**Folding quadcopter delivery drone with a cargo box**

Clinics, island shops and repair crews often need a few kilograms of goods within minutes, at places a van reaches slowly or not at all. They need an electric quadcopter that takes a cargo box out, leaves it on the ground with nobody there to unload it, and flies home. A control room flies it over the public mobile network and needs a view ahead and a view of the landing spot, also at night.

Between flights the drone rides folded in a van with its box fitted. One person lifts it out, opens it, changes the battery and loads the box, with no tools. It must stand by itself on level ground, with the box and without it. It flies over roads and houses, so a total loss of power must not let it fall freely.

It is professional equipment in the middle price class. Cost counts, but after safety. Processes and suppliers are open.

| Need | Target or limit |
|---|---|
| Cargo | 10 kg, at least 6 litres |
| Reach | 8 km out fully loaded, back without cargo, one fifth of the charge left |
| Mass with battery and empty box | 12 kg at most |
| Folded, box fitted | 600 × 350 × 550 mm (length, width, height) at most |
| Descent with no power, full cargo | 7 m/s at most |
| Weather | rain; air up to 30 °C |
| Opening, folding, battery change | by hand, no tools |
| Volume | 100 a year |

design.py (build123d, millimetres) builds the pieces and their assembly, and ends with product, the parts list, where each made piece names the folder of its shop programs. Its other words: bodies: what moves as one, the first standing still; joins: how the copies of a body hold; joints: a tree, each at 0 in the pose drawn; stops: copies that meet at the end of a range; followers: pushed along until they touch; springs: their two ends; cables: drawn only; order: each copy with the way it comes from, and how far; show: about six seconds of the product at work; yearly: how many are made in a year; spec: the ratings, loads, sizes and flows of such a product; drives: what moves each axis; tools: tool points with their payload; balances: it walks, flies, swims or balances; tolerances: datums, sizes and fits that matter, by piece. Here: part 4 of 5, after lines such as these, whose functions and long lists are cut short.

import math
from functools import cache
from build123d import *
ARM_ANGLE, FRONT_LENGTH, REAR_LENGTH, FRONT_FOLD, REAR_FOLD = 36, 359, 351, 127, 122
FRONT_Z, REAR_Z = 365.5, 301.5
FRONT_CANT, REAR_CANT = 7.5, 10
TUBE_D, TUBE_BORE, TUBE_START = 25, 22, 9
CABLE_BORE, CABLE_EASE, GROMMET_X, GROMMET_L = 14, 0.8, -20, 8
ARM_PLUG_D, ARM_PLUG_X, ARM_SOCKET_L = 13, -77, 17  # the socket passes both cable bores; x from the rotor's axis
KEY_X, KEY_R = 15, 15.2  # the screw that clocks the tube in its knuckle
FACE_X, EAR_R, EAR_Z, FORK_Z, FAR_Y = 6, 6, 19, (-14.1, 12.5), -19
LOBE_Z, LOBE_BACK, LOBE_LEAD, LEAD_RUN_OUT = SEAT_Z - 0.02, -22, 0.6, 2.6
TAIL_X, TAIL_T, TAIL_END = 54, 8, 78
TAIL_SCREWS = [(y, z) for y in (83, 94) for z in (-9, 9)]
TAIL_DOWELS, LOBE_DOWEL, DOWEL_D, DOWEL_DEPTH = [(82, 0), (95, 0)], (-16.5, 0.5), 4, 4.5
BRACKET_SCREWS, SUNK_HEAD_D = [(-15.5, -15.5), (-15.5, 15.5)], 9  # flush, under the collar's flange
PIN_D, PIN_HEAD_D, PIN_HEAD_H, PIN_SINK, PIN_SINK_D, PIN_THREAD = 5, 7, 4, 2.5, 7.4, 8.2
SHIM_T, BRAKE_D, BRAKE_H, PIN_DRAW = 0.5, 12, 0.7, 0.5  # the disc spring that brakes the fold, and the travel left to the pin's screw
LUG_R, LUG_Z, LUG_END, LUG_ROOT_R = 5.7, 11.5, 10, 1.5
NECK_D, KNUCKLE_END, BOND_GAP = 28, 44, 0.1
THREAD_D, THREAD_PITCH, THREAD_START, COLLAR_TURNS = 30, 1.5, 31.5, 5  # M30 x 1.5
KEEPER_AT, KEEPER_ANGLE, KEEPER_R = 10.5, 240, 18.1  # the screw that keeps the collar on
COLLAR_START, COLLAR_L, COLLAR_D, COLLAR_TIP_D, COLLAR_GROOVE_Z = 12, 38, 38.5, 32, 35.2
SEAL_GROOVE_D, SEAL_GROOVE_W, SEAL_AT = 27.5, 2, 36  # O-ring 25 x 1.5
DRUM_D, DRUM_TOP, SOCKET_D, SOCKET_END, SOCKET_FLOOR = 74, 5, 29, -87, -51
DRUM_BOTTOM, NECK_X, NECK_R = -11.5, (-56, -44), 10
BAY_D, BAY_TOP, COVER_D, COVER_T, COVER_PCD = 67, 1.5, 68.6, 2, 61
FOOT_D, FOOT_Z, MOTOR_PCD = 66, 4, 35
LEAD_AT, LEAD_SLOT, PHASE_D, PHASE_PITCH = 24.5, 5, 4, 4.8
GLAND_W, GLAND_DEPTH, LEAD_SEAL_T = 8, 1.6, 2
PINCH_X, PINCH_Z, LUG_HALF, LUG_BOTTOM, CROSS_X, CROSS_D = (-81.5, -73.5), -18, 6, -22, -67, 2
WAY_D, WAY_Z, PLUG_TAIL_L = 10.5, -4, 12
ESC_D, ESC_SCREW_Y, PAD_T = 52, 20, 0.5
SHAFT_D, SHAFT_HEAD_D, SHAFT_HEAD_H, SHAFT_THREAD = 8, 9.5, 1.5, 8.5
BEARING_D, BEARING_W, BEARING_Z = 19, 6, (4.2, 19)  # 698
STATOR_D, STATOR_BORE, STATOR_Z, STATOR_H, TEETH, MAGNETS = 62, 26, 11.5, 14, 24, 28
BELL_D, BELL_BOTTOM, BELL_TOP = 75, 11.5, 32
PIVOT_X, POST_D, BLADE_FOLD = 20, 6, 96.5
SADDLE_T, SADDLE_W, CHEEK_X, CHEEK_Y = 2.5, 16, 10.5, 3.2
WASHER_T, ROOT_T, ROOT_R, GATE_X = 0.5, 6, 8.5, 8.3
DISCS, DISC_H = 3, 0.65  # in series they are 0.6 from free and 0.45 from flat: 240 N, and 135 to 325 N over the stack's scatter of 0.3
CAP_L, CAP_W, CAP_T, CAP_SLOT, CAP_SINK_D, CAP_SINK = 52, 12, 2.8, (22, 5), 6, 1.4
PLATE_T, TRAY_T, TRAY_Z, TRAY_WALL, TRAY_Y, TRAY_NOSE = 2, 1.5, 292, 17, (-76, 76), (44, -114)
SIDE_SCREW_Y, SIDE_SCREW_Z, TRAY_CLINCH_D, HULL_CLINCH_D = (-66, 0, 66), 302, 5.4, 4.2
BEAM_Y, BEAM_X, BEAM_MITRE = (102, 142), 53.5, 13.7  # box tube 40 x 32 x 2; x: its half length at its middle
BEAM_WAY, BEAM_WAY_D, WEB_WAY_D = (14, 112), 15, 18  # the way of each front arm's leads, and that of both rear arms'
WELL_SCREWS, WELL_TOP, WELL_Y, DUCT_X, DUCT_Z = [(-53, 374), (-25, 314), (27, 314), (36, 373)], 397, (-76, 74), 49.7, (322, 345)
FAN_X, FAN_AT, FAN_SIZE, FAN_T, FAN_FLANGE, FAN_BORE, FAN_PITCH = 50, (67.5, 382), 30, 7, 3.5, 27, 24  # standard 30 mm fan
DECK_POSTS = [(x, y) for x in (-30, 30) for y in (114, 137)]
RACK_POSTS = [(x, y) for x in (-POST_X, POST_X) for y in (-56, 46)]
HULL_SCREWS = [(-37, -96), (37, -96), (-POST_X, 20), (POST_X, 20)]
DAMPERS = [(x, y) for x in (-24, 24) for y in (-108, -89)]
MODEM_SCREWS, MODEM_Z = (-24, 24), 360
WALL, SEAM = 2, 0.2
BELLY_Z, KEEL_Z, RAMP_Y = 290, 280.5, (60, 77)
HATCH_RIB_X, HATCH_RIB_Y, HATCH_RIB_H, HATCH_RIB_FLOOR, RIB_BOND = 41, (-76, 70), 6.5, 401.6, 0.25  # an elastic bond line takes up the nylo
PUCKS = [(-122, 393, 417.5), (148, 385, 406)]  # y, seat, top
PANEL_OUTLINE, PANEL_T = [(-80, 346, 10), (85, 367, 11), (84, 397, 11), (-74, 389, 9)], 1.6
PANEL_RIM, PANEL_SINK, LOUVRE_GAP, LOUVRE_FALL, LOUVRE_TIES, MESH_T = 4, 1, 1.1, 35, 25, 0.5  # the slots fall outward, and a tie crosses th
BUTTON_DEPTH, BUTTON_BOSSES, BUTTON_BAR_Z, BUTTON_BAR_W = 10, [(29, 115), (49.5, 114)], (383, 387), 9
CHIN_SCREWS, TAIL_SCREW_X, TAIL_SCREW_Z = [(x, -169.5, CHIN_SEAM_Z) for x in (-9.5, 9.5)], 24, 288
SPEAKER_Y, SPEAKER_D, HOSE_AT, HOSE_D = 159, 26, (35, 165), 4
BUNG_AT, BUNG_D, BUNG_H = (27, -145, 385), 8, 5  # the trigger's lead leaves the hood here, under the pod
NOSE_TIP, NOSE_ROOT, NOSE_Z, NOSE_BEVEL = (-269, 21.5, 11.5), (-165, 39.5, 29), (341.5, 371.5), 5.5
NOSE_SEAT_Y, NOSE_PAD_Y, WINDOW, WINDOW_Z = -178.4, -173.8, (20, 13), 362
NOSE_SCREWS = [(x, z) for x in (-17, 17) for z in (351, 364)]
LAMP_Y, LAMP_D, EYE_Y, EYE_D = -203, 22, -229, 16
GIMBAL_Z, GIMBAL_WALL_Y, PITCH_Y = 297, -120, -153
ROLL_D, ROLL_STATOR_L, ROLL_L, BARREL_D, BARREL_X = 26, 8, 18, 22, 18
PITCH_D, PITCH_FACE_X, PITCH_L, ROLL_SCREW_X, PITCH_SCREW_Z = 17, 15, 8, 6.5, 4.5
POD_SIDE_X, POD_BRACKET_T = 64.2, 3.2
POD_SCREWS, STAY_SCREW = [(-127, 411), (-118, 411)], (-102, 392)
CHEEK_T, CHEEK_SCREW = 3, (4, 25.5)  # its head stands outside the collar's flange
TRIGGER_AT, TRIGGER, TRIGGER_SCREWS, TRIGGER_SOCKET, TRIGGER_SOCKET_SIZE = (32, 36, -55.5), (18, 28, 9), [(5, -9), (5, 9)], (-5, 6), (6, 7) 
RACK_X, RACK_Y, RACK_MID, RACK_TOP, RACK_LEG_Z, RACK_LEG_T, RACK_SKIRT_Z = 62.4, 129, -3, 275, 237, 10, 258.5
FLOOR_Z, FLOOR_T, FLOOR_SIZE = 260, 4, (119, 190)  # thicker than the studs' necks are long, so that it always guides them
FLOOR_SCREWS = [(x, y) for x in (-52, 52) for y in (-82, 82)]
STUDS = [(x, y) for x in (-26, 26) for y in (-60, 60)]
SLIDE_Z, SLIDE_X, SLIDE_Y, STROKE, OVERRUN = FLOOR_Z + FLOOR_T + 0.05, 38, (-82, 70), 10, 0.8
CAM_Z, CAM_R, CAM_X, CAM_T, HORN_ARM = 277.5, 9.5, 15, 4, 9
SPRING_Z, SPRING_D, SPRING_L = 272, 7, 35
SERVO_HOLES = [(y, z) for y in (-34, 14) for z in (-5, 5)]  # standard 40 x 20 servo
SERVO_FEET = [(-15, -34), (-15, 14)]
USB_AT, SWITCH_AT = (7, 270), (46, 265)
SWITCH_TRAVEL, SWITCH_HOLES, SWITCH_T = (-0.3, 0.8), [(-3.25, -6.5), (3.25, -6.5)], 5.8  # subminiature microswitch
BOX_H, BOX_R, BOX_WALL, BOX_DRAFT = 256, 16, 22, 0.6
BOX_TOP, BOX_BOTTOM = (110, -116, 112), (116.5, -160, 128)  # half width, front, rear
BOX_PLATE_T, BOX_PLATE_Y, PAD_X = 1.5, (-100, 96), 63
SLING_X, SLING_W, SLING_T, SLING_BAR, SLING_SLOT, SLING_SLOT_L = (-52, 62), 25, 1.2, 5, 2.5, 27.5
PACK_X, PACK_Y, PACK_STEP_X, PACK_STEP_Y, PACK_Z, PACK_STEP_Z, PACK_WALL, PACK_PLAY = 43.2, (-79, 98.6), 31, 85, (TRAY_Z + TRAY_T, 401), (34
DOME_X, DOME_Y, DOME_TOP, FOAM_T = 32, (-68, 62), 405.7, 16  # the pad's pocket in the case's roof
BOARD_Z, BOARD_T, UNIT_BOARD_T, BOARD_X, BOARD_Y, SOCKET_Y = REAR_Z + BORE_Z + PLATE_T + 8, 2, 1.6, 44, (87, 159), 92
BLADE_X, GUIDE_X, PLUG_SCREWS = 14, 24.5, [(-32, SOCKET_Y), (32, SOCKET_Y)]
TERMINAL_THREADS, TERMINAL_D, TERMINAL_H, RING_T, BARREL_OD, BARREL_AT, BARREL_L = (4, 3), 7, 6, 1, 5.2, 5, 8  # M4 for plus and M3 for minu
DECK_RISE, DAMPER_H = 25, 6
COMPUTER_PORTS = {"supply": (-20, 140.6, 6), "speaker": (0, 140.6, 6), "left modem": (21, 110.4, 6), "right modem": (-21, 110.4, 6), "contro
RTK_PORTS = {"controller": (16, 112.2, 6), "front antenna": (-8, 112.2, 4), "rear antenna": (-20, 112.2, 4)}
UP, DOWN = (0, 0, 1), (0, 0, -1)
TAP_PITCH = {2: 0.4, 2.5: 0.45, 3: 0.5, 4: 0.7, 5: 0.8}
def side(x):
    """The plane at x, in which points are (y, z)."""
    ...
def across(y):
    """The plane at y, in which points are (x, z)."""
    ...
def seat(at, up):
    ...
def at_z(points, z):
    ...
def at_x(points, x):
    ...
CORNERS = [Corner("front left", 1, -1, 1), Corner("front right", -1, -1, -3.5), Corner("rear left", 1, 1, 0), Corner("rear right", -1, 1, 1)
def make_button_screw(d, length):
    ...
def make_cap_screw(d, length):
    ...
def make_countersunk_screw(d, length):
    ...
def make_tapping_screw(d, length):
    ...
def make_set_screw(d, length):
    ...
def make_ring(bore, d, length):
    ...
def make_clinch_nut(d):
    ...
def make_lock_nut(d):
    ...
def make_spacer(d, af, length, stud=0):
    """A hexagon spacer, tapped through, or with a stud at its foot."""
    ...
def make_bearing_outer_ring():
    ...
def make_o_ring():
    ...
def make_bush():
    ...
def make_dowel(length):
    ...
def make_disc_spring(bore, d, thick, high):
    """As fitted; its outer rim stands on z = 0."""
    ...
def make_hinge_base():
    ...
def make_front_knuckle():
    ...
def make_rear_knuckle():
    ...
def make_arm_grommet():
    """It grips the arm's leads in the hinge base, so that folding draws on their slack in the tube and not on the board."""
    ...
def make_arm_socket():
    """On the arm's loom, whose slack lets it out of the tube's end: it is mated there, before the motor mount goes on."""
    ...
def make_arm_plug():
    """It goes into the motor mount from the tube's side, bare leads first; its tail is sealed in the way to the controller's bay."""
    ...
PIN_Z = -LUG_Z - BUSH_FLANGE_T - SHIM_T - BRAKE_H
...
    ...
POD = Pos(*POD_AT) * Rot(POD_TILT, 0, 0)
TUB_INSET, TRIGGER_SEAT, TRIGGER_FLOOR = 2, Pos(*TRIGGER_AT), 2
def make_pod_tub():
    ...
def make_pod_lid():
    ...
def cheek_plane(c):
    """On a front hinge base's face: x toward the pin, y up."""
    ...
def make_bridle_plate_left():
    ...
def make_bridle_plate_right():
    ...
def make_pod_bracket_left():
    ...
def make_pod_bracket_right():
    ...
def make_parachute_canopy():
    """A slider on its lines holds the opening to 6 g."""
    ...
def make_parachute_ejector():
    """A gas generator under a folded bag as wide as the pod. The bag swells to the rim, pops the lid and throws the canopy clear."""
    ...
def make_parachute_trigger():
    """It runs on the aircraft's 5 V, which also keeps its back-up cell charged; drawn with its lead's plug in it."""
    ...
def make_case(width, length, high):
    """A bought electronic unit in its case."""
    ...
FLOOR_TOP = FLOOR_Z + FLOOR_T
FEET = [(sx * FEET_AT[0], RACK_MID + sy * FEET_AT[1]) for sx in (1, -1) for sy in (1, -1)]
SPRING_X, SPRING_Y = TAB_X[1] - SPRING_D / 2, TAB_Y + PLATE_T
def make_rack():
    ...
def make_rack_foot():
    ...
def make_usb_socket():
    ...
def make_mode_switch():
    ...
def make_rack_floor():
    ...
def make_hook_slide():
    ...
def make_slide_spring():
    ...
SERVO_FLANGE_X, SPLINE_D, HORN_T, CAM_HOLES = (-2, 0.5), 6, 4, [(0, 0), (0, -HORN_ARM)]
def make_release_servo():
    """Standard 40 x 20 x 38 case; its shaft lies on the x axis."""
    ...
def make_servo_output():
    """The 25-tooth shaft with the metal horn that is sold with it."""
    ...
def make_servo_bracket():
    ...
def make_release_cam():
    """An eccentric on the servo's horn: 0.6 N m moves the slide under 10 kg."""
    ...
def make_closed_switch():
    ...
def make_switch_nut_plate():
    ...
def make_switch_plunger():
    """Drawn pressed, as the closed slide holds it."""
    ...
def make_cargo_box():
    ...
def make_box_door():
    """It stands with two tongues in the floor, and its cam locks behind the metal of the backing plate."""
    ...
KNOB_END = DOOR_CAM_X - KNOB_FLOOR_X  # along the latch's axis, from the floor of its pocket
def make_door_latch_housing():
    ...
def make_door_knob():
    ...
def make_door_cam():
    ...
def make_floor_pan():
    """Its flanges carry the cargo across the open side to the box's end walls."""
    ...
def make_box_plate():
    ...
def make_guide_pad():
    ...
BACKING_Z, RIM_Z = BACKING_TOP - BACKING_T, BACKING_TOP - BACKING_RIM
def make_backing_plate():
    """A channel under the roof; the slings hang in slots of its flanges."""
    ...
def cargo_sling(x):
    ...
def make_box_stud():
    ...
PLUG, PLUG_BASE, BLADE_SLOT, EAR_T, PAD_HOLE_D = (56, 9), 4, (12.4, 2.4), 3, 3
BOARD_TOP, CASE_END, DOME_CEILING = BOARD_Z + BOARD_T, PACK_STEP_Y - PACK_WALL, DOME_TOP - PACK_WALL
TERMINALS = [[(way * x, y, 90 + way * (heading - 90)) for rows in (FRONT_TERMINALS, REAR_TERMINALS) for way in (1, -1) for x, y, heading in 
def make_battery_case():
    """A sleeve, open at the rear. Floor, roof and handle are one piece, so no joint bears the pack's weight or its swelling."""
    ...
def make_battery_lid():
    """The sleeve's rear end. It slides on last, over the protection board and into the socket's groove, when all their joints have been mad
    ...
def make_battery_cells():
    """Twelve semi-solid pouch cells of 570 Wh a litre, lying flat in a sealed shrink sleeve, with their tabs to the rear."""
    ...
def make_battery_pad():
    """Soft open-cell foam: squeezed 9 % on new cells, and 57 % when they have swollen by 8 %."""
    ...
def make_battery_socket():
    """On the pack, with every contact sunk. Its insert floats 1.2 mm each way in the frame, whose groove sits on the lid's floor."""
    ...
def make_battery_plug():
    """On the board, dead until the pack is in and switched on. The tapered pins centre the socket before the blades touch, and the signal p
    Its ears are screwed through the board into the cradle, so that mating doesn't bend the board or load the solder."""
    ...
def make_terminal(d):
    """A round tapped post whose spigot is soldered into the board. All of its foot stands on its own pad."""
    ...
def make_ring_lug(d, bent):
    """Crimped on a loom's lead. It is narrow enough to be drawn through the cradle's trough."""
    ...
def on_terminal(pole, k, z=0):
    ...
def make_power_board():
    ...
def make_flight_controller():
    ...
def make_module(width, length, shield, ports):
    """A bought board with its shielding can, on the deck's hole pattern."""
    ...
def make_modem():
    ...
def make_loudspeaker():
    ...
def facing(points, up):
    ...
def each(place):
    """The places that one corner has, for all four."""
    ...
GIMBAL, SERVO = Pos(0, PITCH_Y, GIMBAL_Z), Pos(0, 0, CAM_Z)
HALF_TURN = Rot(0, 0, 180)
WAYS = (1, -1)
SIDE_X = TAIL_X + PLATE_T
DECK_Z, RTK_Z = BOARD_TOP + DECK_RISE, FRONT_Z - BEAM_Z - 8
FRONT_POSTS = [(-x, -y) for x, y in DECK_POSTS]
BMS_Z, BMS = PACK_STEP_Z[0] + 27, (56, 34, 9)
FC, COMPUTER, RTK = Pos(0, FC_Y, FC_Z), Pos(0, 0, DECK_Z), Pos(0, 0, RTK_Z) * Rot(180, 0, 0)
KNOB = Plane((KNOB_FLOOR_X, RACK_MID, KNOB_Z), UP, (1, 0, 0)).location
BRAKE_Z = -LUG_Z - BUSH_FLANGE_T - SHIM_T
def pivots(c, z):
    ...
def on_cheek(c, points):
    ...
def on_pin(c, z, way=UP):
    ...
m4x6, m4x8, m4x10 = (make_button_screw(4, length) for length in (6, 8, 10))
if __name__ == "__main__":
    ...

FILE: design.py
    m3x6, m3x8 = make_button_screw(3, 6), make_button_screw(3, 8)
    small_tapping, tapping, long_tapping = make_tapping_screw(2.2, 9.5), make_tapping_screw(2.9, 9.5), make_tapping_screw(2.9, 13)
    base, pin, bush, collar, o_ring = make_hinge_base(), make_hinge_pin(), make_bush(), make_lock_collar(), make_o_ring()
    mount, cover, pad, esc, grommet = make_motor_mount(), make_mount_cover(), make_thermal_pad(), make_speed_controller(), make_arm_grommet()
    carrier, stator, magnets, bell, shaft, outer_ring = make_stator_carrier(), make_motor_stator(), make_motor_magnet_ring(), make_motor_bell(), make_rotor_shaft(), make_bearing_outer_ring()
    saddle, cap, cw, ccw, lead_seal = make_propeller_saddle(), make_propeller_cap(), make_blade_cw(), make_blade_ccw(), make_lead_seal()
    beam, side_plate, modem, antenna = make_cross_beam(), make_side_plate(), make_modem(), make_gnss_antenna()
    arm_socket, arm_plug, phase_plug, supply_plug = make_arm_socket(), make_arm_plug(), make_phase_plug(), make_supply_plug()
    fan, mesh, hatch_rib = make_fan(), make_louvre_mesh(), make_hatch_rib()
    damper, foot, stud, guide_pad = make_disc(8, DAMPER_H), make_rack_foot(), make_box_stud(), make_guide_pad()
    assembly = Compound(children=[
        Pos() * make_battery_tray(),  # Battery tray-1
        *[side(x).location * side_plate for x in (TAIL_X, -SIDE_X)],  # Side plate
        *[p * make_clinch_nut(4) for w in WAYS for p in facing([(w * TRAY_X, y, SIDE_SCREW_Z) for y in SIDE_SCREW_Y], (-w, 0, 0))],  # Tray clinch nut
        *[p * m4x6 for w in WAYS for p in facing([(w * SIDE_X, y, SIDE_SCREW_Z) for y in SIDE_SCREW_Y], (w, 0, 0))],  # Tray screw, thread lock
        *[Pos(x, y, TRAY_TOP) * make_clinch_nut(3) for x, y in HULL_SCREWS],  # Hull clinch nut
        *[c.root * base for c in CORNERS],  # Hinge base
        *[Plane(c.origin + c.out * GROMMET_X, Vector(UP).cross(c.out), c.out).location * grommet for c in CORNERS],  # Arm grommet
        *[p * m4x10 for p in each(lambda c: facing([(c.sx * SIDE_X, c.sy * y, c.z + z) for y, z in TAIL_SCREWS], (c.sx, 0, 0)))],  # Base screw, thread lock
        *[p * make_dowel(10) for p in each(lambda c: facing([(c.sx * SIDE_X, c.sy * y, c.z + z) for y, z in TAIL_DOWELS], (-c.sx, 0, 0)))],  # Base dowel
        *[p * beam for p in (Pos(0, 0, FRONT_Z) * Rot(180, 0, 0), Pos(0, 0, REAR_Z))],  # Cross beam
        *[seat((x, -y, FRONT_Z - BEAM_Z), DOWN) * make_way_bush(BEAM_WAY_D) for x, y in BEAM_WAYS],  # Front way bush
        seat((0, BEAM_Y[1], REAR_Z), (0, 1, 0)) * make_way_bush(WEB_WAY_D),  # Rear way bush-1
        *[c.root * seat((*LOBE_DOWEL, w * (LOBE_Z - DOWEL_DEPTH)), (0, 0, w)) * make_dowel(8) for c in CORNERS for w in WAYS],  # Beam dowel
        *[p * m4x10 for sy, z in ((-1, FRONT_Z), (1, REAR_Z)) for w in WAYS for p in facing([(x, sy * y, z + w * BEAM_Z) for x, y in PLATE_HOLES], (0, 0, w))],  # Beam screw, thread lock
        *[Pos(x, y, FLOOR_TOP) * make_spacer(4, 7, TRAY_Z - FLOOR_TOP) for x, y in RACK_POSTS],  # Rack standoff
        *[p * m4x10 for p in facing(at_z(RACK_POSTS, TRAY_TOP), UP) + facing(at_z(RACK_POSTS, FLOOR_Z), DOWN)],  # Rack screw, thread lock
        Pos() * make_battery_cradle(),  # Battery cradle-1
        *[p * tapping for w in WAYS for p in facing(at_x(WELL_SCREWS, w * SIDE_X), (w, 0, 0))],  # Cradle screw
        Pos() * make_battery_strap(),  # Battery strap-1
        *[p * make_spacer(3, 5.5, 8, 6) for p in facing(at_z(DECK_POSTS, BOARD_Z - 8), UP) + facing(at_z(FRONT_POSTS, RTK_Z + 8), DOWN)],  # Board spacer
        Pos(0, 0, BOARD_Z) * make_power_board(),  # Power board-1
        Pos(0, SOCKET_Y, BOARD_TOP) * make_battery_plug(),  # Battery plug-1
        *[p * long_tapping for p in facing(at_z(PLUG_SCREWS, BOARD_TOP + EAR_T), UP)],  # Plug screw
        *[Pos(x, y, BOARD_TOP) * make_terminal(TERMINAL_THREADS[0]) for x, y, _ in TERMINALS[0]],  # Plus terminal
        *[Pos(x, y, BOARD_TOP) * make_terminal(TERMINAL_THREADS[1]) for x, y, _ in TERMINALS[1]],  # Minus terminal
        *[on_terminal(0, k) * make_ring_lug(TERMINAL_THREADS[0], False) for k in (0, 1)],  # Front plus lug
        *[on_terminal(1, k) * make_ring_lug(TERMINAL_THREADS[1], False) for k in (0, 1)],  # Front minus lug
        *[on_terminal(0, k) * make_ring_lug(TERMINAL_THREADS[0], True) for k in (2, 3)],  # Rear plus lug
        *[on_terminal(1, k) * make_ring_lug(TERMINAL_THREADS[1], True) for k in (2, 3)],  # Rear minus lug
        *[on_terminal(0, k, RING_T) * m4x6 for k in range(4)],  # Plus screw, thread lock
        *[on_terminal(1, k, RING_T) * m3x6 for k in range(4)],  # Minus screw, thread lock
        *[Pos(x, y, BOARD_TOP) * make_spacer(3, 5.5, DECK_RISE, 6) for x, y in DECK_POSTS],  # Deck spacer
        COMPUTER * make_module(70, 36, 12, COMPUTER_PORTS.values()),  # Companion computer-1
        RTK * make_module(68, 32, 4, RTK_PORTS.values()),  # RTK receiver-1
        *[p * m3x6 for p in facing(at_z(DECK_POSTS, DECK_Z + UNIT_BOARD_T), UP) + facing(at_z(FRONT_POSTS, RTK_Z - UNIT_BOARD_T), DOWN)],  # Board screw, thread lock
        *[Pos(x, y, TRAY_TOP) * damper for x, y in DAMPERS],  # Damper
        FC * make_flight_controller(),  # Flight controller-1
        *[Plane((w * TAIL_X, 0, MODEM_Z), (0, 1, 0), (-w, 0, 0)).location * modem for w in WAYS],  # Modem
        *[p * m3x6 for w in WAYS for p in facing([(w * SIDE_X, y, MODEM_Z) for y in MODEM_SCREWS], (w, 0, 0))],  # Modem screw, nylon patch
        *[Plane((w * FAN_X, *FAN_AT), (0, 1, 0), (w, 0, 0)).location * fan for w in WAYS],  # Fan
        *[p * tapping for w in WAYS for p in facing(at_x(FAN_HOLES[1:3], w * (FAN_X + FAN_FLANGE)), (w, 0, 0))],  # Fan screw

        Pos() * make_upper_shell(),  # Upper shell-1
        Pos() * make_tongue_cap(),  # Tongue cap-1
        panel_plane(1).location * make_side_panel_left(),  # Side panel left-1
        panel_plane(-1).location * make_side_panel_right(),  # Side panel right-1
        *[panel_plane(w).location * Pos(0, 0, -w * (PANEL_T + MESH_T / 2) - MESH_T / 2) * mesh for w in WAYS],  # Louvre mesh
        Pos() * make_tail_antenna(),  # Tail antenna-1
        Pos(*BUNG_AT) * make_lead_bung(),  # Lead bung-1
        Pos(0, *PUCKS[0][:2]) * make_front_puck(),  # Front puck-1
        Pos(0, *PUCKS[1][:2]) * make_rear_puck(),  # Rear puck-1
        *[Pos(0, y, z) * antenna for y, z, top in PUCKS],  # GNSS antenna
        *[seat((x, y, z - WALL), DOWN) * small_tapping for x, y, z in PUCK_HOLES],  # Puck screw
        BUTTONS[0] * make_push_button(),  # Stop button-1
        BUTTONS[1] * make_push_button(),  # Power button-1
        Pos() * make_button_bracket_left(),  # Button bracket left-1
        Pos() * make_button_bracket_right(),  # Button bracket right-1
        *[seat((x, y, BUTTON_BAR_Z[0]), DOWN) * tapping for x, y, _ in BUTTON_SCREWS],  # Button screw
        LATCH * make_latch_housing(),  # Latch housing-1
        LATCH * make_latch_slider(),  # Latch slider-1
        LATCH * make_latch_bolt(),  # Latch bolt-1
        *[LATCH * p * small_tapping for p in facing(at_z(LATCH_SCREWS, LATCH_SCREW_Z), DOWN)],  # Latch screw
        LATCH * seat((0, SPRING_SEAT_Y - LATCH_SPRING_L, LATCH_SPRING_Z), (0, 1, 0)) * make_latch_spring(),  # Latch spring-1
        Pos() * make_battery_hatch(),  # Battery hatch-1
        *[side(x).location * hatch_rib for x in (HATCH_RIB_X, -HATCH_RIB_X - PLATE_T)],  # Hatch rib
        Pos() * make_hatch_gasket(),  # Hatch gasket-1
        *[Pos(*p) * make_hatch_spring() for p in LIFTER_SEATS],  # Hatch spring
        Pos() * make_nose(),  # Nose-1
        NOSE_ANTENNA * make_nose_antenna(),  # Nose antenna-1
        *[p * long_tapping for p in facing([(x, nose_pad_y(z + 2), z) for x, z in NOSE_SCREWS], (0, 1, 0))],  # Nose screw
        Pos(0, 0, WINDOW_Z) * across(NOSE_TIP[0] + 1.6).location * make_nose_window(),  # Nose window-1
        Pos(0, NOSE_TIP[0] + 3, WINDOW_Z) * make_laser_rangefinder(),  # Laser rangefinder-1
        Pos(0, LAMP_Y, NOSE_Z[0]) * make_down_lamp(),  # Down lamp-1
        Pos(0, EYE_Y, NOSE_Z[0]) * make_landing_camera(),  # Landing camera-1
        Pos() * make_lower_hull(),  # Lower hull-1
        *[p * make_button_screw(3, 5) for p in facing(at_z(HULL_SCREWS, BELLY_Z), DOWN)],  # Hull screw, thread lock
        *[p * tapping for p in facing([(x, y, z - WALL) for x, y, z in CHIN_SCREWS], DOWN) + [plane.location for plane in tail_screws()]],  # Shell screw
        Pos(0, SPEAKER_Y, KEEL_Z + WALL) * make_loudspeaker(),  # Loudspeaker-1

        Plane((0, GIMBAL_WALL_Y, GIMBAL_Z), (1, 0, 0), (0, -1, 0)).location * make_gimbal_motor_half(ROLL_D, ROLL_STATOR_L, ROLL_SCREW_X),  # Roll motor stator-1
        GIMBAL * Plane((0, ROLL_FACE_Y, 0), UP, (0, 1, 0)).location * make_gimbal_motor_half(ROLL_D, ROLL_L - ROLL_STATOR_L - 0.1, ROLL_SCREW_X),  # Roll motor bell-1
        GIMBAL * Plane((PITCH_FACE_X, 0, 0), UP, (-1, 0, 0)).location * make_gimbal_motor_half(PITCH_D, PITCH_L / 2, PITCH_SCREW_Z),  # Pitch motor stator-1
        GIMBAL * Plane((BARREL_END, 0, 0), UP, (1, 0, 0)).location * make_gimbal_motor_half(PITCH_D, PITCH_L / 2 - 0.1, PITCH_SCREW_Z),  # Pitch motor bell-1
        *[p * make_cap_screw(2, 5) for p in facing([(x, GIMBAL_WALL_Y + WALL, GIMBAL_Z) for x in (-ROLL_SCREW_X, ROLL_SCREW_X)], (0, 1, 0))],  # Roll motor screw, thread lock
        *[GIMBAL * p * make_cap_screw(2, 4) for p in facing([(x, ROLL_FACE_Y - 1.2, z) for x, z in ROLL_HOLES], (0, -1, 0)) + facing(at_x(PITCH_HOLES, PITCH_FACE_X + 1.2), (1, 0, 0)) + facing(at_x(PITCH_HOLES, BARREL_END - 1.2), (-1, 0, 0))],  # Gimbal screw, thread lock
        GIMBAL * make_gimbal_yoke(),  # Gimbal yoke-1
        GIMBAL * side(BARREL_X - 0.8).location * make_gimbal_cap(),  # Gimbal cap-1
        GIMBAL * make_camera_barrel(),  # Camera barrel-1
        GIMBAL * side(-BARREL_X).location * make_barrel_cap(),  # Barrel cap-1
        GIMBAL * make_gimbal_camera(),  # Gimbal camera-1
        GIMBAL * seat((-1, -BARREL_D / 2 - 0.8, 0), (0, -1, 0)) * make_disc(9, 1),  # Camera window-1

        *[on_pin(c, PIN_Z) * pin for c in CORNERS],  # Hinge pin
        *[on_pin(c, BRAKE_Z) * make_ring(PIN_D + 0.1, BRAKE_D, SHIM_T) for c in CORNERS],  # Brake shim
        *[on_pin(c, BRAKE_Z, DOWN) * make_disc_spring(5.2, BRAKE_D, 0.6, BRAKE_H) for c in CORNERS],  # Brake disc spring
        *[on_pin(c, EAR_Z - PIN_SINK) * make_ring(3.2, 7, 0.5) for c in CORNERS],  # Pin washer
        *[on_pin(c, EAR_Z - PIN_SINK + 0.5) * m3x8 for c in CORNERS],  # Pin screw, thread lock
        *[seat(c.pin + Vector(0, 0, w * LUG_Z), (0, 0, w)) * bush for c in CORNERS for w in WAYS],  # Hinge bush
        *[c.root * make_front_knuckle() for c in CORNERS[:2]],  # Front knuckle
        *[c.root * make_rear_knuckle() for c in CORNERS[2:]],  # Rear knuckle
        *[c.along * Pos(0, 0, COLLAR_START) * collar for c in CORNERS],  # Lock collar
        *[c.along * Pos(0, 0, COLLAR_START + SEAL_AT) * o_ring for c in CORNERS],  # Collar O-ring
        *[c.along * seat(KEEPER_WAY * KEEPER_R + Vector(0, 0, COLLAR_START + KEEPER_AT), KEEPER_WAY) * make_set_screw(3, 4) for c in CORNERS],  # Keeper screw, thread lock
        *[c.motor * make_arm_tube(FRONT_LENGTH, FRONT_CANT) for c in CORNERS[:2]],  # Front tube
        *[c.motor * make_arm_tube(REAR_LENGTH, REAR_CANT) for c in CORNERS[2:]],  # Rear tube
        *[c.root * seat((KEY_X, KEY_R, 0), (0, 1, 0)) * make_set_screw(3, 5) for c in CORNERS],  # Key screw, thread lock
        *[c.motor * Pos(0, 0, WAY_Z) * side(ARM_PLUG_X).location * arm_socket for c in CORNERS],  # Arm socket
        *[c.motor * Pos(0, 0, WAY_Z) * side(ARM_PLUG_X).location * arm_plug for c in CORNERS],  # Arm plug
        *[c.motor * mount for c in CORNERS],  # Motor mount

        *[c.motor * seat((x, SINK_Y, PINCH_Z), (0, -1, 0)) * make_cap_screw(3, 10) for c in CORNERS for x in PINCH_X],  # Pinch screw, thread lock
        *[c.motor * seat((CROSS_X, w * SOCKET_D / 2, 0), (0, w, 0)) * make_set_screw(CROSS_D, 3) for c in CORNERS for w in WAYS],  # Cross screw, thread lock
        *[c.motor * Pos(0, 0, DRUM_BOTTOM) * cover for c in CORNERS],  # Mount cover
        *[c.motor * p * m3x8 for c in CORNERS for p in facing(at_z(COVER_HOLES + ESC_HOLES, DRUM_BOTTOM), DOWN)],  # Cover screw, thread lock
        *[c.motor * Pos(0, 0, BAY_BOTTOM) * pad for c in CORNERS],  # Thermal pad
        *[c.motor * Pos(0, 0, BAY_BOTTOM + PAD_T) * esc for c in CORNERS],  # Speed controller
        *[c.motor * Pos(LEAD_AT, 0, 0) * phase_plug for c in CORNERS],  # Phase plug
        *[c.motor * supply_plug for c in CORNERS],  # Supply plug
        *[c.motor * Pos(0, 0, FOOT_Z - GLAND_DEPTH) * lead_seal for c in CORNERS],  # Lead seal
        *[c.motor * carrier for c in CORNERS],  # Stator carrier
        *[c.motor * p * m4x8 for c in CORNERS for p in facing(at_z(MOTOR_HOLES, BAY_TOP), DOWN)],  # Motor screw, thread lock
        *[c.motor * Pos(0, 0, STATOR_Z) * stator for c in CORNERS],  # Motor stator
        *[c.motor * Pos(0, 0, z) * outer_ring for c in CORNERS for z in BEARING_Z],  # Bearing outer ring
        *[c.motor * Pos(0, 0, z) * make_ring(SHAFT_D, 11.5, BEARING_W) for c in CORNERS for z in BEARING_Z],  # Bearing inner ring
        *[c.motor * Pos(0, 0, BEARING_Z[0] + BEARING_W) * make_outer_spacer() for c in CORNERS],  # Outer spacer
        *[c.motor * Pos(0, 0, BEARING_Z[0] + BEARING_W) * make_inner_spacer() for c in CORNERS],  # Inner spacer
        *[c.motor * Pos(0, 0, BEARING_Z[1] + BEARING_W) * make_bell_spacer() for c in CORNERS],  # Bell spacer
        *[c.hub * Pos(0, 0, STATOR_Z) * magnets for c in CORNERS],  # Motor magnet ring
        *[c.hub * bell for c in CORNERS],  # Motor bell
        *[c.hub * shaft for c in CORNERS],  # Rotor shaft
        *[c.hub * Pos(0, 0, BEARING_Z[0] - 1) * make_ring(4.3, 11, 1) for c in CORNERS],  # Shaft washer
        *[c.hub * seat((0, 0, BEARING_Z[0] - 1), DOWN) * m4x8 for c in CORNERS],  # Shaft screw, thread lock
        *[c.hub * Pos(0, 0, BELL_TOP) * saddle for c in CORNERS],  # Propeller saddle
        *[c.hub * Pos(x, y, BELL_TOP + SADDLE_T) * make_cap_screw(3, 6) for c in CORNERS for x, y in HUB_HOLES],  # Hub screw, thread lock
        *[p * make_ring(POST_D + 0.2, 14, WASHER_T) for c in CORNERS for z in (ROOT_Z - ROOT_T / 2 - WASHER_T, ROOT_Z + ROOT_T / 2) for p in pivots(c, z)],  # Blade washer
        *[p * Rot(180 * (k % 2), 0, 0) * make_disc_spring(6.2, 12.5, 0.5, DISC_H) for c in CORNERS for k in range(DISCS) for p in pivots(c, CAP_Z - (DISCS - k - k % 2) * DISC_H)],  # Blade disc spring
        *[p * cw for c in CORNERS if c.clockwise for p in pivots(c, ROOT_Z)],  # Blade CW
        *[p * ccw for c in CORNERS if not c.clockwise for p in pivots(c, ROOT_Z)],  # Blade CCW
        *[c.hub * Pos(0, 0, CAP_Z) * cap for c in CORNERS],  # Propeller cap
        *[p * make_cap_screw(3, 10) for c in CORNERS for p in pivots(c, CAP_Z + CAP_T - CAP_SINK)],  # Pivot screw, thread lock

        Pos() * make_pod_bracket_left(),  # Pod bracket left-1
        Pos() * make_pod_bracket_right(),  # Pod bracket right-1
        cheek_plane(CORNERS[0]).location * make_bridle_plate_left(),  # Bridle plate left-1
        cheek_plane(CORNERS[1]).location * Pos(0, 0, -CHEEK_T) * make_bridle_plate_right(),  # Bridle plate right-1
        *[p * make_countersunk_screw(4, 8) for c in CORNERS[:2] for p in on_cheek(c, BRACKET_SCREWS)],  # Bridle screw, thread lock
        *[p * tapping for c in CORNERS[:2] for p in on_cheek(c, [CHEEK_SCREW])],  # Bracket screw
        *[p * tapping for w in WAYS for p in facing(at_x([STAY_SCREW, *POD_SCREWS], w * (POD_SIDE_X + POD_BRACKET_T)), (w, 0, 0))],  # Pod screw
        POD * make_pod_tub(),  # Pod tub-1
        POD * make_pod_lid(),  # Pod lid-1
        POD * make_parachute_ejector(),  # Parachute ejector-1
        POD * TRIGGER_SEAT * make_parachute_trigger(),  # Parachute trigger-1
        *[POD * TRIGGER_SEAT * p * make_cap_screw(2, 5) for p in facing(at_z(TRIGGER_SCREWS, -TRIGGER_FLOOR), DOWN)],  # Trigger screw, nylon patch
        POD * make_parachute_canopy(),  # Parachute canopy-1

        Pos() * make_battery_case(),  # Battery case-1
        Pos() * make_battery_lid(),  # Battery lid-1
        Pos() * make_battery_cells(),  # Battery cells-1
        Pos(0, 0, DOME_CEILING - FOAM_T) * make_battery_pad(),  # Battery pad-1
        Pos(0, 0, BMS_Z) * across(PACK_Y[1] - PACK_WALL).location * make_case(*BMS),  # Battery management board-1
        Pos(0, SOCKET_Y, 0) * make_battery_socket(),  # Battery socket-1

        Pos() * make_rack(),  # Rack-1
        Pos(0, 0, FLOOR_Z) * make_rack_floor(),  # Rack floor-1
        *[p * long_tapping for p in facing(at_z(FLOOR_SCREWS + SERVO_FEET, FLOOR_Z), DOWN)],  # Floor screw
        *[Pos(x, y, RACK_LEG_Z) * foot for x, y in FEET],  # Rack foot
        Pos(0, *USB_AT) * side(RACK_X - 0.8).location * make_usb_socket(),  # USB socket-1
        Pos(0, *SWITCH_AT) * side(RACK_X).location * make_mode_switch(),  # Mode switch-1
        Pos(0, 0, SLIDE_Z) * make_hook_slide(),  # Hook slide-1
        seat((SPRING_X, SPRING_Y, SPRING_Z), (0, 1, 0)) * make_slide_spring(),  # Slide spring-1
        Pos(0, SLIDE_Y[0], FLOOR_TOP) * make_closed_switch(),  # Closed switch-1
        Pos(0, SLIDE_Y[0], FLOOR_TOP) * make_switch_plunger(),  # Switch plunger-1
        Pos(0, SLIDE_Y[0], FLOOR_TOP + SWITCH_T) * make_switch_nut_plate(),  # Switch nut plate-1
        *[Pos(0, SLIDE_Y[0]) * p * make_ring(2.2, 5, 0.3) for p in facing(at_z(SWITCH_HOLES, FLOOR_Z), DOWN)],  # Switch washer
        *[Pos(0, SLIDE_Y[0]) * p * make_cap_screw(2, 12) for p in facing(at_z(SWITCH_HOLES, FLOOR_Z - 0.3), DOWN)],  # Switch screw, thread lock
        SERVO * make_servo_bracket(),  # Servo bracket-1
        SERVO * make_release_servo(),  # Release servo-1
        SERVO * make_servo_output(),  # Servo output-1
        *[SERVO * p * tapping for p in facing(at_x(SERVO_HOLES, SERVO_FLANGE_X[1]), (1, 0, 0))],  # Servo screw
        SERVO * Plane((CAM_X, 0, 0), DOWN, (1, 0, 0)).location * make_release_cam(),  # Release cam-1
        *[SERVO * seat((CAM_X + CAM_T, y, 0), (1, 0, 0)) * m3x8 for _, y in CAM_HOLES],  # Cam screw, thread lock

        Pos() * make_cargo_box(),  # Cargo box-1
        Pos() * make_box_door(),  # Box door-1
        KNOB * make_door_latch_housing(),  # Door latch housing-1
        KNOB * make_door_knob(),  # Door knob-1
        KNOB * Pos(0, 0, KNOB_END) * make_door_cam(),  # Door cam-1
        KNOB * Pos(0, 0, KNOB_END + PLATE_T) * make_ring(4.3, 11, 1),  # Door cam washer-1
        KNOB * Pos(0, 0, KNOB_END + PLATE_T + 1) * m4x10,  # Door cam screw, thread lock-1
        Pos(BOX_R - BOX_TOP[0], 0, BOX_WALL + SLING_T) * Rot(0, -BOX_DRAFT, 0) * Pos(BOX_TOP[0] - BOX_R, 0, 0) * make_floor_pan(),  # Floor pan-1
        Pos(0, 0, BOX_H) * make_box_plate(),  # Box plate-1
        *[turn * Pos(PAD_X, 0, BOX_H + BOX_PLATE_T) * guide_pad for turn in (Pos(), HALF_TURN)],  # Guide pad
        Pos() * make_backing_plate(),  # Backing plate-1
        Pos() * cargo_sling(SLING_X[0]),  # Door sling-1
        Pos() * cargo_sling(SLING_X[1]),  # Wall sling-1
        *[Pos(x, y, BOX_H + BOX_PLATE_T) * stud for x, y in STUDS],  # Box stud
        *[p * make_lock_nut(5) for p in facing(at_z(STUDS, BACKING_Z), DOWN)],  # Stud nut
    ])


# ---------------------------------------------------------------- product
GREY, DARK, BLACK = "#a6a7a9 paint", "#4a4b4e paint", "#232426 paint"
BLACK_METAL, DARK_METAL = "#28292b anodised aluminium", "#404143 anodised aluminium"
AL6061, AL7075, STAINLESS = "aluminium 6061-T6", "aluminium 7075-T6", "stainless steel 303"
THREAD_LOCK, HANDS, POLES = ", thread lock", ("left", "right"), ("Plus", "Minus")


def made(name, material, finish, **more):
    return {name: {"folder": name.lower().replace(" ", "_"), "material": material, "finish": finish, **more}}


def bought(name, what, finish=None, material=None, grams=None, **more):
    words = {"finish": finish, "material": material, "grams": grams}
    return {name: {"bought": what, **{k: v for k, v in words.items() if v}, **more}}


def threads(points, along, d, depth, pitch=None, male=False):
    return [{"male": male, "d": d, "pitch": pitch or TAP_PITCH[d], "from": list(p), "to": list(Vector(p) + Vector(along) * depth)} for p in points]


def copies(name, first, last=None):
    return [f"{name}-{k}" for k in range(first, (last or first) + 1)]


def of(k, *names):
    """Corner k's copies; a name may come with its count for each corner."""
    pairs = [n if isinstance(n, tuple) else (n, 1) for n in names]
    return [copy for name, count in pairs for copy in copies(name, k * count + 1, (k + 1) * count)]


def blades_of(k):
    return of(k // 2, ("Blade CW" if CORNERS[k].clockwise else "Blade CCW", 2))


def turned_by(place, v):
    return list((place * Pos(*v)).position - place.position)


def at(place, *p):
    return list((place * Pos(*p)).position)


SCREWS = {"Tray screw": "ISO7380 M4x6", "Base screw": "ISO7380 M4x10", "Beam screw": "ISO7380 M4x10", "Rack screw": "ISO7380 M4x10", "Motor screw": "ISO7380 M4x8",
          "Shaft screw": "ISO7380 M4x8", "Pin screw": "ISO7380 M3x8", "Cover screw": "ISO7380 M3x8", "Pinch screw": "ISO4762 M3x10", "Pivot screw": "ISO4762 M3x10",
          "Hub screw": "ISO4762 M3x6", "Cross screw": "ISO4026 M2x3", "Keeper screw": "ISO4026 M3x4", "Board screw": "ISO7380 M3x6", "Hull screw": "ISO7380 M3x5",
          "Bridle screw": "ISO10642 M4x8", "Cam screw": "ISO7380 M3x8", "Roll motor screw": "ISO4762 M2x5", "Gimbal screw": "ISO4762 M2x4", "Switch screw": "ISO4762 M2x12",
          "Key screw": "ISO4026 M3x5", "Door cam screw": "ISO7380 M4x10", "Plus screw": "ISO7380 M4x6", "Minus screw": "ISO7380 M3x6"}
(TRAY_SCREW, BASE_SCREW, BEAM_SCREW, RACK_SCREW, MOTOR_SCREW, SHAFT_SCREW, PIN_SCREW, COVER_SCREW, PINCH_SCREW, PIVOT_SCREW, HUB_SCREW, CROSS_SCREW, KEEPER_SCREW,
 BOARD_SCREW, HULL_SCREW, BRIDLE_SCREW, CAM_SCREW, ROLL_MOTOR_SCREW, GIMBAL_SCREW, SWITCH_SCREW, KEY_SCREW, DOOR_CAM_SCREW, PLUS_SCREW, MINUS_SCREW) = (n + THREAD_LOCK for n in SCREWS)
MODEM_SCREW, TRIGGER_SCREW = "Modem screw, nylon patch", "Trigger screw, nylon patch"  # thread lock would crack their polycarbonate
PLAIN_SCREWS = {MODEM_SCREW: "ISO7380 M3x6", TRIGGER_SCREW: "ISO4762 M2x5", "Puck screw": "TAPPING 2.2x9.5", "Latch screw": "TAPPING 2.2x9.5", "Nose screw": "TAPPING 2.9x13",
                "Shell screw": "TAPPING 2.9x9.5", "Pod screw": "TAPPING 2.9x9.5", "Floor screw": "TAPPING 2.9x13", "Servo screw": "TAPPING 2.9x9.5",
                "Cradle screw": "TAPPING 2.9x9.5", "Plug screw": "TAPPING 2.9x13", "Bracket screw": "TAPPING 2.9x9.5", "Fan screw": "TAPPING 2.9x9.5", "Button screw": "TAPPING 2.9x9.5"}
PRINTED = {GREY: ["Lower hull", "Battery hatch", "Latch housing", "Latch slider", "Side panel left", "Side panel right", "Front puck", "Rear puck"],
           DARK: ["Pod tub", "Pod lid", "Pod bracket left", "Pod bracket right", "Gimbal yoke", "Gimbal cap", "Camera barrel", "Barrel cap"], BLACK: ["Nose", "Rack", "Guide pad"],
           "black plastic": ["Latch bolt", "Tongue cap", "Battery cradle", "Battery case", "Battery lid", "Servo bracket", "Button bracket left", "Button bracket right"]}
ROLL_MOTOR, PITCH_MOTOR = "brushless gimbal motor 2208 with encoder and driver, 12 V 4 W", "brushless gimbal motor 1503 with encoder and driver, 12 V 2 W"
ROTOR_MOTOR = "frameless brushless outrunner motor 6214, 24 coils and 28 magnets, 190 rpm/V, 44.4 V 1500 W"
DOOR_LATCH, ARM_CONNECTOR = "quarter-turn latch with wing knob and detents at both ends, 19 housing", "keyed push-pull connector, 2 x 60 A and 2 signal pins"
SERVO_NAME, MICROSWITCH = "standard digital servo with metal horn, 180 degrees, 2.5 N m, 5 V 10 W", "subminiature microswitch with sprung plunger, 5 V"


def motor_threads(screw_x):
    return threads([(-screw_x, 0, 0), (screw_x, 0, 0)], UP, 2, 3.4)


def spacer_threads(length, stud):
    return threads([(0, 0, length)], DOWN, 3, 5.5) + threads([(0, 0, 0)], DOWN, 3, stud, male=True)


PIECES = [
    *(made(name, "PA12", finish) for finish, names in PRINTED.items() for name in names),
    *(bought(name + THREAD_LOCK, size, "blackened steel") for name, size in SCREWS.items()),
    *(bought(name, size, "blackened steel") for name, size in PLAIN_SCREWS.items()),
    made("Upper shell", "ASA", GREY), made("Lead seal", "silicone", "black rubber"), made("Hatch rib", AL7075, BLACK_METAL), made("Louvre mesh", "fabric", "#a6a7a9 fabric"),
    made("Battery tray", "aluminium 5052-H32", BLACK_METAL), made("Side plate", AL7075, BLACK_METAL), made("Cross beam", AL6061, BLACK_METAL),
    *(made(f"Bridle plate {hand}", AL7075, DARK_METAL) for hand in HANDS),
    made("Hinge base", AL7075, GREY), made("Hinge pin", "stainless steel 420", "blackened steel"),
    *(made(name, AL7075, BLACK_METAL, threads=threads([(THREAD_START, 0, 0)], (1, 0, 0), THREAD_D, KNUCKLE_END - THREAD_START, THREAD_PITCH, True)) for name in ("Front knuckle", "Rear knuckle")),
    made("Lock collar", AL6061, DARK_METAL, threads=threads([(0, 0, NUT_Z)], UP, THREAD_D, LIP_Z - RELIEF_W - NUT_Z, THREAD_PITCH)),
    made("Motor mount", AL6061, BLACK_METAL), made("Mount cover", AL6061, BLACK_METAL), made("Stator carrier", AL6061, "#101011 anodised aluminium"), made("Motor bell", AL7075, DARK_METAL),
    made("Rotor shaft", "stainless steel 420", "stainless steel"), made("Outer spacer", AL6061, "aluminium"), made("Inner spacer", STAINLESS, "stainless steel"), made("Bell spacer", STAINLESS, "stainless steel"),
    made("Propeller saddle", AL7075, BLACK_METAL), made("Propeller cap", AL7075, BLACK_METAL), made("Thermal pad", "silicone", "blue rubber"),
    made("Blade CW", "PA6-GF30", "#6c6d70 plastic"), made("Blade CCW", "PA6-GF30", "#6c6d70 plastic"),
    *(made(name, "stainless steel 304", "stainless steel") for name in ("Latch spring", "Hatch spring", "Slide spring", "Door cam")),
    made("Rack floor", AL7075, BLACK_METAL), made("Hook slide", "stainless steel 304", "stainless steel"), made("Switch nut plate", "stainless steel 304", "stainless steel"),
    made("Release cam", "acetal (POM)", "white plastic"),
    made("Cargo box", "foam", "#909192 plastic"), made("Box door", "foam", "#909192 plastic"), made("Battery pad", "foam", "black rubber"),
    made("Box plate", AL6061, BLACK_METAL), made("Backing plate", "aluminium 5052-H32", BLACK_METAL), made("Box stud", STAINLESS, "stainless steel"), made("Floor pan", "aluminium 5052-H32", "aluminium"),
    made("Power board", "FR4", "green plastic"),
    bought("Tray clinch nut", "CLINCH M4"), bought("Hull clinch nut", "CLINCH M3"), bought("Stud nut", "ISO7040 M5"),
    bought("Base dowel", "ISO2338 4x10"), bought("Beam dowel", "ISO2338 4x8"), bought("Pin washer", "ISO7089 M3", "blackened steel"), bought("Switch washer", "ISO7089 M2"),
    bought("Bearing outer ring", "BEARING 698"), bought("Bearing inner ring", "BEARING 698"), bought("Collar O-ring", "ORING 25x1.5"),
    *(bought(name, "stainless washer 4.3 x 11 x 1", "stainless steel", "stainless steel 304", 0.6) for name in ("Shaft washer", "Door cam washer")),
    bought("Blade washer", "PTFE-faced steel thrust washer 6.2 x 14 x 0.5", "blackened steel", "stainless steel 304", 0.4),
    bought("Blade disc spring", "disc spring DIN 2093 B 12.5 x 6.2 x 0.5, 0.85 high when free, 240 N as fitted", "blackened steel", "stainless spring steel 301", 0.4, flexible=True),
    bought("Brake disc spring", "disc spring 12 x 5.2 x 0.6, 0.95 high when free, 490 N as fitted", "blackened steel", "stainless spring steel 301", 0.4, flexible=True),
    bought("Brake shim", "stainless shim ring 5.1 x 12 x 0.5", "stainless steel", "stainless steel 304", 0.4),
    bought("Hatch gasket", "self-adhesive hollow EPDM sponge profile 3 x 4, 0.05 N a millimetre when squeezed by 1.5", "black rubber", "foam", 1.5),
    bought("Battery strap", "polyester cinch strap 20 wide with buckle, 1 kN", "black fabric", "fabric", 9),
    *(bought(name, "polyester webbing strap 25 x 1.2 with a slider buckle at each end, 3 kN", "black fabric", "fabric", 22) for name in ("Door sling", "Wall sling")),
    *(bought(name, DOOR_LATCH, "black plastic", "PA6-GF30", 9, **more) for name, more in (("Door latch housing", {}), ("Door knob", {"threads": threads([(0, 0, KNOB_END + PLATE_T - 0.2)], DOWN, 4, 9.8)}))),
    bought("Arm socket", ARM_CONNECTOR + ", cable socket", "yellow plastic", "PA6", 4), bought("Arm plug", ARM_CONNECTOR + ", panel plug", "yellow plastic", "PA6", 6),
    bought("Phase plug", "three-pole 3.5 bullet plug, 60 A", "yellow plastic", "PA6", 3), bought("Supply plug", "angled 3.5 bullet plug, 2 x 60 A and a coaxial signal pin", "yellow plastic", "PA6", 3),
    bought("Hinge bush", "flanged fibre-filled polymer plain bush 5 x 7 x 8, 80 MPa", "black plastic", "PA6-GF30", 0.3),
    bought("Arm grommet", "slit three-hole silicone cable insert 14 x 8", "black rubber", "silicone", 1.1),
    *(bought(f"{end} way bush", f"slit nylon snap bush for a {d} mm hole in a 2 mm wall", "black plastic", "PA6", 0.3) for end, d in (("Front", BEAM_WAY_D), ("Rear", WEB_WAY_D))),
    bought("Rack standoff", "hexagon spacer M4 x 28, aluminium", "aluminium", AL6061, 2.5, threads=threads([(0, 0, 0)], UP, 4, TRAY_Z - FLOOR_TOP)),
    bought("Board spacer", "hexagon spacer M3 x 8 with stud, aluminium", "aluminium", AL6061, 0.6, threads=spacer_threads(8, 6)),
    bought("Deck spacer", "hexagon spacer M3 x 25 with stud, aluminium", "aluminium", AL6061, 1.8, threads=spacer_threads(DECK_RISE, 6)),
    *(bought(name, f"carbon fibre tube 25 x 22, twill, cut to {length + SOCKET_FLOOR - TUBE_START} and cross-drilled", "#2e2f31 carbon fibre", "carbon fibre", grams)
      for name, length, grams in (("Front tube", FRONT_LENGTH, 52), ("Rear tube", REAR_LENGTH, 50))),
    bought("Motor stator", ROTOR_MOTOR, "copper", "electrical steel M270-35A", 175),
    bought("Motor magnet ring", ROTOR_MOTOR, "steel", "mild steel S235", 68),
    bought("Speed controller", "potted 12S 80 A sensorless speed controller with CAN", "black plastic", "FR4", 42, threads=threads(at_z(ESC_HOLES, 0), UP, 3, 6)),
    bought("Damper", "silicone vibration damper 8 x 6, self-adhesive", "blue rubber", "silicone", 0.4),
    bought("Flight controller", "flight controller with three IMUs, compass and barometer, 5 V 3 W", "#30343a plastic", "PC", 55),
    bought("Companion computer", "companion computer with heat sink, 12 V 8 W", "aluminium", "FR4", 60),
    bought("RTK receiver", "dual-antenna RTK GNSS receiver, 5 V 1.5 W", "green plastic", "FR4", 20),
    bought("Modem", "4G modem with antenna socket, 5 V 2 W", "black plastic", "PC", 22, threads=threads([(x, 0, 0) for x in MODEM_SCREWS], UP, 3, 5.5)),
    bought("GNSS antenna", "stacked GNSS patch antenna 24 x 24, self-adhesive", "white plastic", "ceramic", 22),
    *(bought(name, "flexible self-adhesive 4G dipole antenna 56 x 14, 700 to 2700 MHz, with coaxial lead", "black plastic", "FR4", 1.5) for name in ("Nose antenna", "Tail antenna")),
    bought("Stop button", "sealed square push button 10 x 9 with two normally closed contacts, 5 V", "#a6a7a9 plastic", "PC", 2),
    bought("Power button", "sealed square latching push button 10 x 9 with lamp, 5 V", "#a6a7a9 plastic", "PC", 2),
    bought("Fan", "water-resistant fan 30 x 30 x 7, 12 V 1 W", "black plastic", "PBT-GF30", 6), bought("Lead bung", "slit silicone cable bung 8 x 5 for a 3 mm lead", "black rubber", "silicone", 0.3),
    *(bought(f"{pole} terminal", f"round solder-in screw terminal M{d}, tinned brass, 60 A", "steel", "brass", 2, threads=threads([(0, 0, TERMINAL_H)], DOWN, d, TERMINAL_H - 0.6)) for pole, d in zip(POLES, TERMINAL_THREADS)),
    *(bought(f"{end} {pole.lower()} lug", f"insulated {form} crimp ring lug M{d}, 12 AWG", "yellow plastic", "copper", 1.2) for end, form in (("Front", "straight"), ("Rear", "right-angle")) for pole, d in zip(POLES, TERMINAL_THREADS)),
    bought("Nose window", "glass window 20 x 13 x 1", "clear", "glass", 0.7), bought("Camera window", "glass window 9 x 1", "clear", "glass", 0.2),
    bought("Laser rangefinder", "laser rangefinder, 80 m, 5 V 1 W", "#77797d plastic", "PC", 11),
    bought("Down lamp", "LED spot lamp with aluminium body, 12 V 3 W", "aluminium", AL6061, 9), bought("Landing camera", "sealed landing camera module, 5 V 1 W", "black plastic", "PC", 6),
    bought("Loudspeaker", "waterproof loudspeaker 26 mm, 8 ohm 2 W", "black plastic", "PC", 8),
    bought("Roll motor stator", ROLL_MOTOR, BLACK_METAL, AL6061, 16, threads=motor_threads(ROLL_SCREW_X)), bought("Roll motor bell", ROLL_MOTOR, BLACK_METAL, AL6061, 14, threads=motor_threads(ROLL_SCREW_X)),
    bought("Pitch motor stator", PITCH_MOTOR, BLACK_METAL, AL6061, 4, threads=motor_threads(PITCH_SCREW_Z)), bought("Pitch motor bell", PITCH_MOTOR, BLACK_METAL, AL6061, 3, threads=motor_threads(PITCH_SCREW_Z)),
    bought("Gimbal camera", "camera module 2K, 5 V 1 W", "black plastic", "PC", 3),
    bought("Parachute canopy", "packed parachute canopy 4.5 m2 with lines and reefing slider", "white fabric", "fabric", 240),
    bought("Parachute ejector", "parachute gas generator with igniter and lifting bag", "grey fabric", "fabric", 45),
    bought("Parachute trigger", "parachute trigger, 5 V 0.5 W, with its own IMU, a back-up cell and its charger, CAN and two normally closed motor-stop contacts", "black plastic", "PC", 14,
           threads=threads(at_z(TRIGGER_SCREWS, 0), UP, 2, 4)),
    bought("Battery cells", "lithium battery 12S 44.4 V 16 Ah, semi-solid pouch cells, 6C steady and 12C for 10 s, with cell taps and thermistor", "aluminium", "lithium polymer", 2900),
    bought("Battery management board", "battery protection and balancing board 12S with a switched 200 A anti-spark motor output, a separate 5 A auxiliary output, on and run inputs, 250 A fuse, current sensor and CAN", "green plastic", "FR4", 70),
    bought("Battery plug", "blind-mate blade plug for boards, 200 A, with guide pins and eight 3 A signal pins", "orange plastic", "PBT-GF30 V0", 22),
    bought("Battery socket", "floating, touch-proof blind-mate blade socket, 200 A, with guide holes and eight 3 A signal contacts", "orange plastic", "PBT-GF30 V0", 24),
    bought("Rack foot", "push-in rubber foot 9.6 x 9", "#55565a rubber", "rubber EPDM", 0.8),
    bought("USB socket", "sealed USB-C panel socket", "stainless steel", "stainless steel 304", 2), bought("Mode switch", "miniature slide switch, 5 V", "black plastic", "PA6", 0.6),
    bought("Closed switch", MICROSWITCH, "black plastic", "PBT-GF30", 0.7), bought("Switch plunger", MICROSWITCH, "red plastic", "acetal (POM)", 0.1),
    bought("Release servo", SERVO_NAME, "black plastic", "PA6-GF30", 58), bought("Servo output", SERVO_NAME, "aluminium", AL7075, 4, threads=threads([(CAM_X, 0, 0)], (-1, 0, 0), 3, 7) + threads([(CAM_X, -HORN_ARM, 0)], (-1, 0, 0), 3, HORN_T)),
]

# Hatch, battery, pod lid and box door come off without tools, but are listed with the body that carries them
bodies = {"airframe": ["Battery tray-1"]}
joints, joins, stops, drives, arm_steps, arm_fitting, propeller_steps = [], [], [], [], [], [], []
